**Kick-off: tack terminal for the top-down furler**

Owners of 7.5 to 11 m boats want to change asymmetric spinnakers without buying a second furler. Each sail therefore needs its own tack terminal: the fitting at the foot of the torsion cable, which plugs into our drive unit and turns the cable, while the sail's tack swivels freely round it. We expect to sell 800 a year.

**It must fit**
- The cable's thimble: 25 mm broad, made for a 14.0 to 14.3 mm fork and a 5/16 in (7.9 mm) pin, with 20 mm free below the pin's centre.
- The drive unit's T-slot: mouth 14.3 mm wide; undercut 22.4 mm wide and 5.8 mm high; top face 10 mm above the slot floor; 64 mm between end stop and sprung locking pin.

**Loads**
- Cable and drive unit are rated at 1.5 t (14.7 kN). The terminal must match that without permanent set.
- Tack: 2 kN upward on one lashing point, also without permanent set.
- Furling: 15 N m through the terminal, with up to 500 N on the tack. The swivel may take no more than 1.5 N m of that torque.

**Use**
- Salt water, sun and sand. Care is a fresh-water rinse, with no greasing.
- The cable comes off on board without tools.
- The tack is lashed with 8 mm line. A lashing point must lie within 75 degrees of any direction, and the line may bear on no edge under 0.8 mm radius.
- Everything stays inside a 105 mm circle.
- Mass 250 g at most, since it flies about on a loose sail.

**Cost:** works cost under €70, with no tooling that 800 a year can't repay.

**Shop:** we have sheet-metal work, welding, CNC milling and turning, finishing and an assembly bench. Suppliers provide castings, forgings, mouldings, springs, bearings, rigging hardware, plating and anodising.

The designer's answer:

**Two loads that must not share a path**

The cable pulls up with 14.7 kN and has to be turned with 15 N m. The tack pulls up with 2 kN and must not turn. If the cable load went through the swivel, the bearing would have to carry seven times the tack load. So the fork, the hub below it and the foot in the drive unit are one stiff piece, and only the tack hangs on a bearing, in a plate round the hub.

A fork screwed to a separate foot would let a closed bearing slip on from below. It would also put a thread in the path of 14.7 kN and of torque in both directions, and add a piece. The solid body wins, and the plate has to pass over the fork from above.

**What the tack does to the swivel**

The lashing bears on the far edge of its eye, 41.25 mm from the axis, so 2 kN brings a tilting moment of 2000 × 41.25 = 82.5 N m. Tilt, more than lift, rules the bearing.

A plain plastic bush is the cheapest choice. At 500 N the moment is 20.6 N m, and with a friction coefficient of 0.15 the drag is at least 0.15 × 20.6 = 3.1 N m, twice what is allowed. A bought thin-section steel bearing rolls well, but needs grease and seals against salt. I choose loose plastic balls running dry in grooves cut straight into hub and plate, with open gaps that a hose can rinse.

One row of 22 stock 1/4 in balls fills a 45.5 mm pitch circle with 2.8 mm to spare, and a 23rd would not go in. A second row would ease the load, but 7.5 mm more hub and plate, with the balls, adds about 48 g. That takes the terminal from about 217 to 265 g, over the limit. One row it is.

**Grooves that hold a tilted ball**

With a linear spread over the row, the worst ball carries 2000/22 + 2 × 82,500/(22 × 22.75) = 421 N vertically, and more where play leaves other balls idle. A shallow round groove would let it climb to the edge. Each groove is a pointed arch of two 3.6 mm arcs, so the ball rests on the flanks and starts at a contact angle of about 30 degrees. The plate's bore is 46 mm below the groove and 47 mm above it, against a 45 mm hub, so the flanks reach well round the ball. The rims are rounded to 0.4 mm.

After anodising, the plate has about 0.3 mm of axial play but only 0.07 mm of radial room. Both grooves must be gauged.

The balls are polyamide-imide. Acetal has about half its compressive strength, and steel balls would press small, hard patches into the coated aluminium.

**Getting the balls in**

A plate split into halves would need screws, and there is only 4 mm of wall behind the groove. Instead, a 6.5 mm port between two ears passes the 6.35 mm balls, and a small M7 × 0.5 plug closes it. The plug cannot continue the groove's shape, so it must not carry a ball. The groove sinks on both sides of the port, by about 0.15 mm at the port's edge, and a ball sheds load before it gets there. The plug's head seats on a shoulder, which leaves its end 0.2 mm behind the bottom of the normal groove.

**Three ears, close in**

Two lashing points would leave a direction 90 degrees from the nearest. Three leave 60. The eyes are 9.5 mm for 8 mm line, on a 73 mm circle, and the ears reach 46 mm from the axis. The 105 mm circle would let them go 6 mm further out, but each millimetre adds 2 N m of tilt.

The line must also pass under the ears. Undersides 7.5 mm above the drive unit's top face would make 8 mm line flatten wherever the unit reaches under them, so they stand 9 mm above it. The plate's play can drop an ear's tip by 0.4 mm and the foot's rocking in the slot by another 0.5 mm, which leaves 8.1 mm. The ear bends hardest 3.5 mm inward of the eye's centre. There 20.2 mm of its width remains beside the eye, 6.45 mm thick, and 2 kN bends it to 2000 × 8.25/(20.2 × 6.45²/6) = 118 MPa.

A lashing can also cross the upper mouth of the plate's bore. A plain turned corner there would be sharper than the 0.8 mm allowed, so it is rounded to 1 mm.

**Fork and pin**

The thimble fixes the pin at 7.9 mm. Double shear is mild: 14,700/(2 × 49) = 150 MPa. Bending decides. If the cheeks bore only at their inner edges, the stress would be 14,700 × 14.1/8 over a section modulus of 48.4 mm³, or 535 MPa, already far beyond soft 316. With even bearing across the cheeks it is 1,140 MPa. The truth lies between, and I estimate 820 to 940 MPa. A stock pin in 17-4 PH, aged H1025, yields at 1,000 MPa. A split ring holds it and winds off by hand, which a nut would not allow.

The slot is 14.1 mm, or 14.06 mm once coated. Each cheek is 7.95 mm thick and bears 14,700/(2 × 7.95 × 7.9) = 117 MPa on average. The outsides are flat, 30 mm apart, so the pin's head sits square and the ring hangs against a face. A 12 mm radius leads each flat out into the cone.

Furling torque presses the thimble's corners on the cheeks with 15,000/25 = 600 N. Where the flats begin, 12.5 mm below the pin, that bends a cheek to about 26 MPa.

**The foot**

The foot is 63 × 22 mm, with a 14 mm neck and 5.5 mm lips. Its ends taper to find the slot. With the loaded ear square to the foot, the tilt adds 4.5 kN to one lip, 12.9 kN in all. Acting 2.1 mm from the neck, that gives 12,900 × 2.1/(55.3 × 5.5²/6) = 97 MPa.

**Metal and process at 800 a year**

The fork body holds about 53 cm³. In stainless steel it alone would weigh over 400 g, so fork body and plate are 6061-T6, hard anodised for salt and wear.

Forging dies at, say, €12,000 would put €15 on each terminal in the first year, and the grooves would still need turning. Both pieces are machined from round stock. About three quarters of the fork's bar becomes chips, worth a few euros.

This asks for turned shapes wherever possible: cone, hub and groove on the fork body; dished top, boss and groove on the plate. The foot's ends stay round from the lathe. The lips project only 4 mm, so a T-slot cutter can reach over them from below. The pin holes are reamed in line in a jig. The coat adds about 0.02 mm to each face, and slot, holes and grooves allow for it.

The plug is turned from 316 rod. Balls, pin and split ring are bought in stock sizes.

**Putting it together**

The plate drops over the cone onto a 1 mm shim on the foot, which lines up the grooves. The balls go in one by one through the port and are rolled round. The plug is screwed home with low-strength thread lock, and the shim comes out. The pin goes through the cheeks, and the split ring is wound into its cross hole.

**Check against the brief**

The model below doesn't yet have the thicker wall and rounded mouth that the port needs. Its release waits for these, the buyer's answer on the balls, and the tests and costing still open.

- **Thimble:** met. The coated gap is 14.06 mm, the pin 7.9 mm, with 22 mm from pin centre to slot floor.
- **Drive slot:** met. The coated foot is 63.04 mm long and 22.04 mm wide, with a 14.04 mm neck and 5.54 mm lips. The plate stands 1.5 mm above the drive unit and 1 mm above the foot's ends before play; the clearance under 2 kN is to be tested.
- **14.7 kN without set:** to be tested. The pin has little reserve.
- **2 kN on one lashing point:** missed in the balls by calculation; the plate is to be tested. I estimate 210 MPa in the plate at the port, against a least yield of 240. The worst balls reach about 450 MPa of contact pressure and start to yield near 380, so they may take a slight set. They are wearing parts. A second row, sharing the load evenly, would bring them to 450/∛2 = 357 MPa, but the terminal to 265 g. That is only 6% below an estimated limit, so two rows would have to be tested for set as well. Question to the buyer: which is allowed, a slight set in the balls at 2 kN or the extra mass?
- **15 N m:** met by calculation. The cheeks see 26 MPa, against a least yield of 240, and the neck presses on the slot with only 15,000/55 = 270 N at each end.
- **Swivel drag at 500 N:** to be tested.
- **Rinse only, no grease:** the swivel needs no grease and can be rinsed through. Sand can enter the open gaps, so wear is to be tested. Resistance to salt and sun isn't shown yet: corrosion where the stainless pin and plug meet the aluminium, and swelling and ageing of the balls, are to be tested too.
- **Cable off without tools:** met.
- **Lashing:** missed for a line led across the port; directions and edges are met for a line that stays on its ear. Threading is met by calculation, with at least 8.1 mm under the ears for 8 mm line, and is still to be tested. The eyes are 9.46 mm coated, no direction is over 60 degrees from one, and the edges of eyes, ears and the bore's upper mouth have radii of at least 1 mm. The port's seat and the plug's rim are sharper. The port's mouth must be rounded to at least 0.8 mm, and the plug, whose key socket is sharp-edged too, must sit out of the line's reach, with a thicker wall at the port to make room. How thick that wall must be, and how the rounding runs out into the ring and the ears' flanks, is to be worked out.
- **105 mm circle:** met at 92 mm.
- **250 g:** met at about 217 g, of which the fork body is about 145 g.
- **€70:** not costed. Stock balls and pin, no dies and grooves cut straight into the two main pieces serve it.

One more weak spot is the plug, which has only 1.9 mm of full thread because the wall allows no more. The thicker wall at the port must be laid out to give it more, and its hold on a shaking sail tested before release.

design.py (build123d, millimetres) builds the pieces and their assembly, and ends with product, the parts list, where each made piece names the folder of its shop programs. Its other words: bodies: what moves as one, the first standing still; joins: how the copies of a body hold; joints: a tree, each at 0 in the pose drawn; order: each copy with the way it comes from, and how far; show: about six seconds of the product at work; stands: false if it is held, hung or bolted down; mounted: what a wall, door or bench holds; part_of: the larger machine; in_place: wound, tied or threaded where it sits; carries: the load of its use; yearly: how many are made in a year; spec: the ratings, loads, sizes and flows of such a product; turn: leaves its place by turning.

FILE: design.py
"""Swivelling fork tack terminal for a top-down sail furler."""
import math

from build123d import *


# Ball race
BALL_D = 6.35  # 1/4 in
BALLS = 22  # one full row without a cage
RACE_R = 22.75  # midway between hub and bore
RACE_Z = 18.5
GROOVE_R = 3.6  # each groove is a pointed arch of two arcs, which keeps loaded balls on its flanks
ARCH_SHIFT, ARCH_RISE = 0.35, 0.13  # the arcs' centres lie past the ball's: 30 deg contact and 0.3 end play when anodised
HUB_GROOVE_AT, PLATE_GROOVE_AT = RACE_R + ARCH_SHIFT, RACE_R - ARCH_SHIFT
RIM_R = 0.4  # on both edges of each groove

# Fork body, up from the sole of the foot; the pin lies along Y
HEIGHT = 64
HUB_R = 22.5
HUB_Z = 10.7  # below the plate, which so turns clear of the drive unit
CONE_Z = 25.5
CONE_TOP_R = 15.2
CROWN_R = 4
GAP = 14.1  # 14 mm fork for the thimble of a torsion cable, with room for the anodising
THROAT_Z = 28.5
PIN_Z = THROAT_Z + 22
PIN_HOLE_D = 8.1  # 8.06 when anodised
FLAT_Y = 15
SCOOP_R = 12
SCOOP_Z = 38  # where the flat turns into the scoop

# T-foot, for the slot of the furler's drive unit
FOOT_R = 31.5
FOOT_W = 22
FOOT_H = 10.5
NECK_W = 14
LIP_H = 5.5
SOLE_CHAMFER = 1.5
NOSE_W = 10
NOSE_ANGLE = 30
NOSE_Y = math.sqrt(FOOT_R**2 - (NOSE_W / 2) ** 2)
SHOULDER_Y = NOSE_Y - (FOOT_W - NOSE_W) / 2 / math.tan(math.radians(NOSE_ANGLE))

# Tack plate, from the plane of the balls; the port is on +X
BORE_R = 24.5  # at its mouth
LIP_R, LIP_Z = 23.5, 4  # the bore above the groove: it carries the tilt of the tack load
LAND_R = 23  # the bore below the groove: it carries the tack load and just passes over the cone
RING_R = 30
BOSS_R = RING_R - 0.1  # just inside the milled outline
ROOT_R = 3  # blends the flange into the boss
PLATE_TOP = 6.5
PLATE_BOTTOM = -7
EARS = 3  # evenly spaced
EAR_ANGLE = 180 / EARS
EAR_AT = 36.5
EAR_R = 9.5
EAR_UNDER = 0.5  # 8 mm line passes between ear and drive unit
DISH_R, DISH_ANGLE = 80, 16  # the top face curves up toward the ears' tips
FLANK_R = 200  # faintly hollow, tangent to ring and tip; alike on all three ears
FLANK_ANGLE = Triangle(a=FLANK_R + EAR_R, b=FLANK_R + RING_R, c=EAR_AT).A
FLANK_CENTRE = Vector(FLANK_R + RING_R, 0).rotate(Axis.Z, FLANK_ANGLE)  # of an ear along +X
FLANK_ROOT = FLANK_CENTRE.normalized() * RING_R
FLANK_TIP = Vector(EAR_AT, 0) + (FLANK_CENTRE - Vector(EAR_AT, 0)).normalized() * EAR_R
EYE_D = 9.5
MOUTH_R = 1.5
EDGE_R = 1
PORT_D = 6.5  # passes a ball
RAMP_R, RAMP_DEPTH = 16, 0.3  # the groove sinks toward the port, so that a ball is unloaded before it meets the edge
RAMP_AT = PLATE_GROOVE_AT + GROOVE_R + RAMP_DEPTH - RAMP_R
PORT_ANGLE = -28

# Ball plug, from the underside of its head
PLUG_THREAD, PLUG_PITCH = 7, 0.5  # M7 x 0.5 (DIN 13-3)
PLUG_HEAD_D = 7.6
PLUG_HEAD_H = 0.5
PLUG_L = 3.3  # all the wall allows: it ends with the ramps and carries no ball load
RELIEF_D, RELIEF_W = 6.2, 1.1
PLUG_LEAD = 0.3
SOCKET_AF = 2.05  # for a 2 mm hexagon key
SOCKET_MOUTH_D = 3.2
SEAT_D = 8  # the head seats here, so the plug cannot pinch the balls
SEAT_X = RING_R - PLUG_HEAD_H
TAPPED_L = PLUG_L + 1.5 * PLUG_PITCH

# Standard 5/16 in rigging pin, from the underside of its head, and its split ring
PIN_D = 7.9
PIN_L = 36
PIN_HEAD_D = 10.8
PIN_HEAD_H = 2.4
PIN_CHAMFER = 0.7
PIN_FLOAT = 0.5
CROSS_D = 3
CROSS_AT = 2 * FLAT_Y + PIN_FLOAT + CROSS_D / 2
COIL_R, WIRE_D, COIL_TURNS = 7, 1, 1.7
COIL_DROP = 6.4  # from the pin's axis to the ring's centre

STANDING = (Align.CENTER, Align.CENTER, Align.MIN)
HANGING = (Align.CENTER, Align.CENTER, Align.MAX)


def arch(r, z=0):
    """Section of a ball groove."""
    with BuildSketch() as section:
        with Locations((r, z + ARCH_RISE)):
            Circle(GROOVE_R)
        with Locations((r, z - ARCH_RISE)):
            Circle(GROOVE_R, mode=Mode.INTERSECT)
    return section.sketch


def make_fork_body():
    with BuildPart() as body:
        # cone and hub with the inner ball groove
        with BuildSketch(Plane.XZ) as section:
            Polygon((0, FOOT_H), (HUB_R, FOOT_H), (HUB_R, CONE_Z), (CONE_TOP_R, HEIGHT), (0, HEIGHT), align=None)
            fillet(section.vertices().group_by(Axis.Y)[-1].sort_by(Axis.X)[-1], CROWN_R)
            add(arch(HUB_GROOVE_AT, RACE_Z), mode=Mode.SUBTRACT)
            fillet([v for v in section.vertices() if GROOVE_R / 2 < abs(v.Y - RACE_Z) < GROOVE_R], RIM_R)
        revolve(axis=Axis.Z)

        # foot with a tapered nose at each end
        with BuildSketch():
            with BuildLine():
                RadiusArc((0, FOOT_R), (NOSE_W / 2, NOSE_Y), FOOT_R)
                Polyline((NOSE_W / 2, NOSE_Y), (FOOT_W / 2, SHOULDER_Y), (FOOT_W / 2, 0))
                mirror(about=Plane.XZ)
                mirror(about=Plane.YZ)
            make_face()
        extrude(amount=FOOT_H)

        # neck above the lips, chamfer below them
        with BuildSketch(Plane.XZ):
            Polygon((NECK_W / 2, LIP_H), (FOOT_R, LIP_H), (FOOT_R, HUB_Z), (NECK_W / 2, HUB_Z), align=None)
            Polygon((FOOT_W / 2 - SOLE_CHAMFER, 0), (FOOT_W / 2, 0), (FOOT_W / 2, SOLE_CHAMFER), align=None)
            mirror(about=Plane.YZ)
        extrude(amount=FOOT_R, both=True, mode=Mode.SUBTRACT)

        # slot, and a scooped flat on each cheek
        with BuildSketch(Plane.YZ):
            with Locations((FLAT_Y + SCOOP_R, SCOOP_Z + HEIGHT / 2)):
                SlotCenterToCenter(HEIGHT, 2 * SCOOP_R, rotation=90)
            mirror(about=Plane.YZ)
            with Locations((0, THROAT_Z)):
                Rectangle(GAP, HEIGHT, align=(Align.CENTER, Align.MIN))
        extrude(amount=HUB_R, both=True, mode=Mode.SUBTRACT)

        with Locations(Plane.XZ * Pos(0, PIN_Z)):
            Hole(PIN_HOLE_D / 2)
    return body.part


def make_tack_plate():
    with BuildSketch() as ear:
        with BuildLine():
            Line((0, 0), FLANK_ROOT)
            RadiusArc(FLANK_ROOT, FLANK_TIP, -FLANK_R)
            RadiusArc(FLANK_TIP, (EAR_AT + EAR_R, 0), EAR_R)
            mirror(about=Plane.XZ)
        make_face()

    with BuildPart() as plate:
        # dished flange on a boss, with the outer ball groove
        with BuildSketch(Plane.XZ) as section:
            with BuildLine():
                dish = JernArc((BORE_R, PLATE_TOP), (1, 0), DISH_R, DISH_ANGLE)
                FilletPolyline(((dish @ 1).X, EAR_UNDER), (BOSS_R, EAR_UNDER), (BOSS_R, PLATE_BOTTOM), (LAND_R, PLATE_BOTTOM), radius=(ROOT_R, EDGE_R))
                Polyline((LAND_R, PLATE_BOTTOM), (LAND_R, 0), (LIP_R, 0), (LIP_R, LIP_Z), dish @ 0)
                Line(dish @ 1, ((dish @ 1).X, EAR_UNDER))
            make_face()
            add(arch(PLATE_GROOVE_AT), mode=Mode.SUBTRACT)
            fillet([v for v in section.vertices() if v.X < BORE_R and abs(v.Y) < GROOVE_R], RIM_R)
            fillet(section.vertices().group_by(Axis.Y)[-2], EDGE_R)  # the bore's upper mouth, which a lashing can cross
        revolve(axis=Axis.Z)

        # outline: a ring with ears
        with BuildSketch():
            Circle(RING_R)
            with PolarLocations(0, EARS, EAR_ANGLE):
                add(ear.sketch)
        extrude(amount=RING_R, both=True, mode=Mode.INTERSECT)
        fillet([e for e in plate.edges(Select.NEW) if e.geom_type != GeomType.LINE], EDGE_R)

        # lashing holes with round mouths
        with PolarLocations(EAR_AT, EARS, EAR_ANGLE):
            Hole(EYE_D / 2)
        fillet([e for e in plate.edges(Select.NEW) if e.geom_type != GeomType.LINE], MOUTH_R)

        # ball port with its ramps and the plug's thread and seat
        with BuildSketch(Plane.XZ):
            add(arch(PLATE_GROOVE_AT + RAMP_DEPTH))
        revolve(axis=Axis((RAMP_AT, 0, 0), (0, 0, 1)), mode=Mode.SUBTRACT)
        with Locations(Plane.YZ.offset(RING_R)):
            CounterBoreHole(PLUG_THREAD / 2, SEAT_D / 2, PLUG_HEAD_H, PLUG_HEAD_H + TAPPED_L)
            Hole(PORT_D / 2, RING_R - RACE_R)
    return plate.part


def make_ball_plug():
    with BuildPart() as plug:
        Cylinder(PLUG_HEAD_D / 2, PLUG_HEAD_H, align=STANDING)
        Cylinder(RELIEF_D / 2, RELIEF_W, align=HANGING)
        with Locations((0, 0, -RELIEF_W)):
            Cylinder(PLUG_THREAD / 2, PLUG_L - RELIEF_W, align=HANGING)
        chamfer(plug.edges().sort_by(Axis.Z)[0], PLUG_LEAD)
        with Locations((0, 0, PLUG_HEAD_H)):
            CounterSinkHole(SOCKET_AF / 2 - 0.1, SOCKET_MOUTH_D / 2, counter_sink_angle=90)
        with BuildSketch():
            RegularPolygon(SOCKET_AF / 2, 6, major_radius=False)
        extrude(amount=PLUG_L, both=True, mode=Mode.SUBTRACT)
    return plug.part


def make_clevis_pin():
    with BuildPart() as pin:
        Cylinder(PIN_HEAD_D / 2, PIN_HEAD_H, align=STANDING)
        Cylinder(PIN_D / 2, PIN_L, align=HANGING)
        rims = pin.edges().filter_by(GeomType.CIRCLE).sort_by(Axis.Z)
        chamfer([rims[0], rims[-1]], PIN_CHAMFER)
        with Locations(Plane.YZ * Pos(0, -CROSS_AT)):
            Hole(CROSS_D / 2)
    return pin.part


def make_ball():
    with BuildPart() as ball:
        Sphere(BALL_D / 2)
    return ball.part


def make_split_ring():
    pitch = WIRE_D + 0.05
    with BuildPart() as ring:
        with BuildLine():
            coil = Helix(pitch, pitch * COIL_TURNS, COIL_R, center=(0, 0, -pitch * COIL_TURNS / 2))
        with BuildSketch(Plane(coil @ 0, z_dir=coil % 0)):
            Circle(WIRE_D / 2)
        sweep(is_frenet=True)
    return ring.part


if __name__ == "__main__":
    race = Location((0, 0, RACE_Z), (0, 0, PORT_ANGLE))
    pin = Location((0, -FLAT_Y - PIN_FLOAT, PIN_Z), (90, 0, 0))
    ball = make_ball()
    assembly = Compound(children=[
        Location() * make_fork_body(),  # Fork body-1
        race * make_tack_plate(),  # Tack plate-1
        *[race * place * ball for place in PolarLocations(RACE_R, BALLS)],  # Ball
        race * Location((SEAT_X, 0, 0), (0, 90, 0)) * make_ball_plug(),  # Ball plug-1
        pin * make_clevis_pin(),  # Clevis pin-1
        pin * Location((0, -COIL_DROP, -CROSS_AT), (0, 0, 270 - 180 * COIL_TURNS)) * make_split_ring(),  # Split ring-1
    ])

WORKING_LOAD, TACK_LOAD = 14700, 2000  # newtons under sail, on the pin and on one ear
CONTACT = ARCH_SHIFT / (GROOVE_R - BALL_D / 2)  # cosine of the contact angle
ORBIT = (RACE_R + CONTACT * BALL_D / 2) / (2 * RACE_R)  # turns of the ball row to one of the plate
UP = [0, 0, 1]
PORT_WAY = list(Vector(1, 0, 0).rotate(Axis.Z, PORT_ANGLE))

product = {
    "name": "Swivelling fork tack terminal",
    "yearly": 800,
    "part_of": "top-down sail furler",
    "stands": False,
    "mounted": ["Fork body-1"],  # its foot slides into the drive unit, which locks and turns it
    "pieces": {
        "Fork body": {"folder": "fork_body", "material": "aluminium 6061-T6", "finish": "#30363b anodised aluminium"},
        "Tack plate": {"folder": "tack_plate", "material": "aluminium 6061-T6", "finish": "#30363b anodised aluminium",
                       "threads": [{"male": False, "d": PLUG_THREAD, "pitch": PLUG_PITCH, "from": [SEAT_X, 0, 0], "to": [SEAT_X - TAPPED_L, 0, 0]}]},
        "Ball plug": {"folder": "ball_plug", "material": "stainless steel 316", "finish": "blackened steel",
                      "threads": [{"male": True, "d": PLUG_THREAD, "pitch": PLUG_PITCH, "from": [0, 0, -RELIEF_W], "to": [0, 0, -PLUG_L]}]},
        "Clevis pin": {"bought": "marine clevis pin 7.9 x 36, aged H1025, passivated", "material": "stainless steel 17-4 PH", "finish": "stainless steel"},
        "Ball": {"bought": "polyamide-imide bearing ball 6.35", "material": "PAI plastic", "finish": "#8a6428 plastic", "grams": 0.19},
        "Split ring": {"bought": "split ring 15 x 1", "material": "stainless steel 316", "finish": "stainless steel"},
    },
    "bodies": {"fork": ["Fork body-1"], "plate": ["Tack plate-1", "Ball plug-1"], "pin": ["Clevis pin-1", "Split ring-1"],
               "balls": [f"Ball-{k + 1}" for k in range(BALLS)]},
    "joins": [
        ["Split ring-1", "Clevis pin-1", "linked"],
        ["Ball plug-1", "Tack plate-1", "glue"],  # screwed home with low-strength thread lock, which seals the thread and yields to the key
    ],
    "joints": [
        {"name": "swivel", "type": "hinge", "on": "fork", "moves": "plate", "at": [0, 0, RACE_Z], "axis": UP},
        # the balls are loose and each rolls by itself, carried round by the plate
        {"name": "orbit", "type": "hinge", "on": "fork", "moves": "balls", "at": [0, 0, RACE_Z], "axis": UP},
        # the pin also draws right out, once its ring is sprung open and wound off
        {"name": "pin", "type": "hinge", "on": "fork", "moves": "pin", "at": [0, 0, PIN_Z], "axis": [0, 1, 0]},
    ],
    "order": [
        {"put": ["Fork body-1"]},
        {"put": ["Tack plate-1"], "from": UP, "travel": HEIGHT},
        # each ball goes in at the port and is rolled round to its place
        *[{"put": [f"Ball-{k + 1}"], "turn": {"at": [0, 0, RACE_Z], "axis": UP, "angle": -360 * k / BALLS}, "from": PORT_WAY, "travel": 20}
          for k in reversed(range(BALLS))],
        {"put": ["Ball plug-1"], "from": PORT_WAY, "travel": 10},
        {"put": ["Clevis pin-1"], "from": [0, -1, 0], "travel": PIN_L + 5},
        {"put": ["Split ring-1"], "in_place": "threaded"},
    ],
    "show": [{"move": {"swivel": turn, "orbit": turn * ORBIT}, "seconds": 3} for turn in (360, 0)],
    "carries": [{"on": ["Clevis pin-1"], "newtons": WORKING_LOAD, "way": UP}, {"on": ["Tack plate-1"], "newtons": TACK_LOAD, "way": UP}],
    "spec": {
        "grams": 217,
        "loads": [{"on": "Clevis pin-1", "newtons": WORKING_LOAD, "way": UP, "at": [0, 0, PIN_Z]},
                  {"on": "Tack plate-1", "newtons": TACK_LOAD, "way": UP, "at": list(Vector(EAR_AT + EYE_D / 2, 0, RACE_Z + EAR_UNDER + MOUTH_R).rotate(Axis.Z, PORT_ANGLE + EAR_ANGLE))}],
    },
}
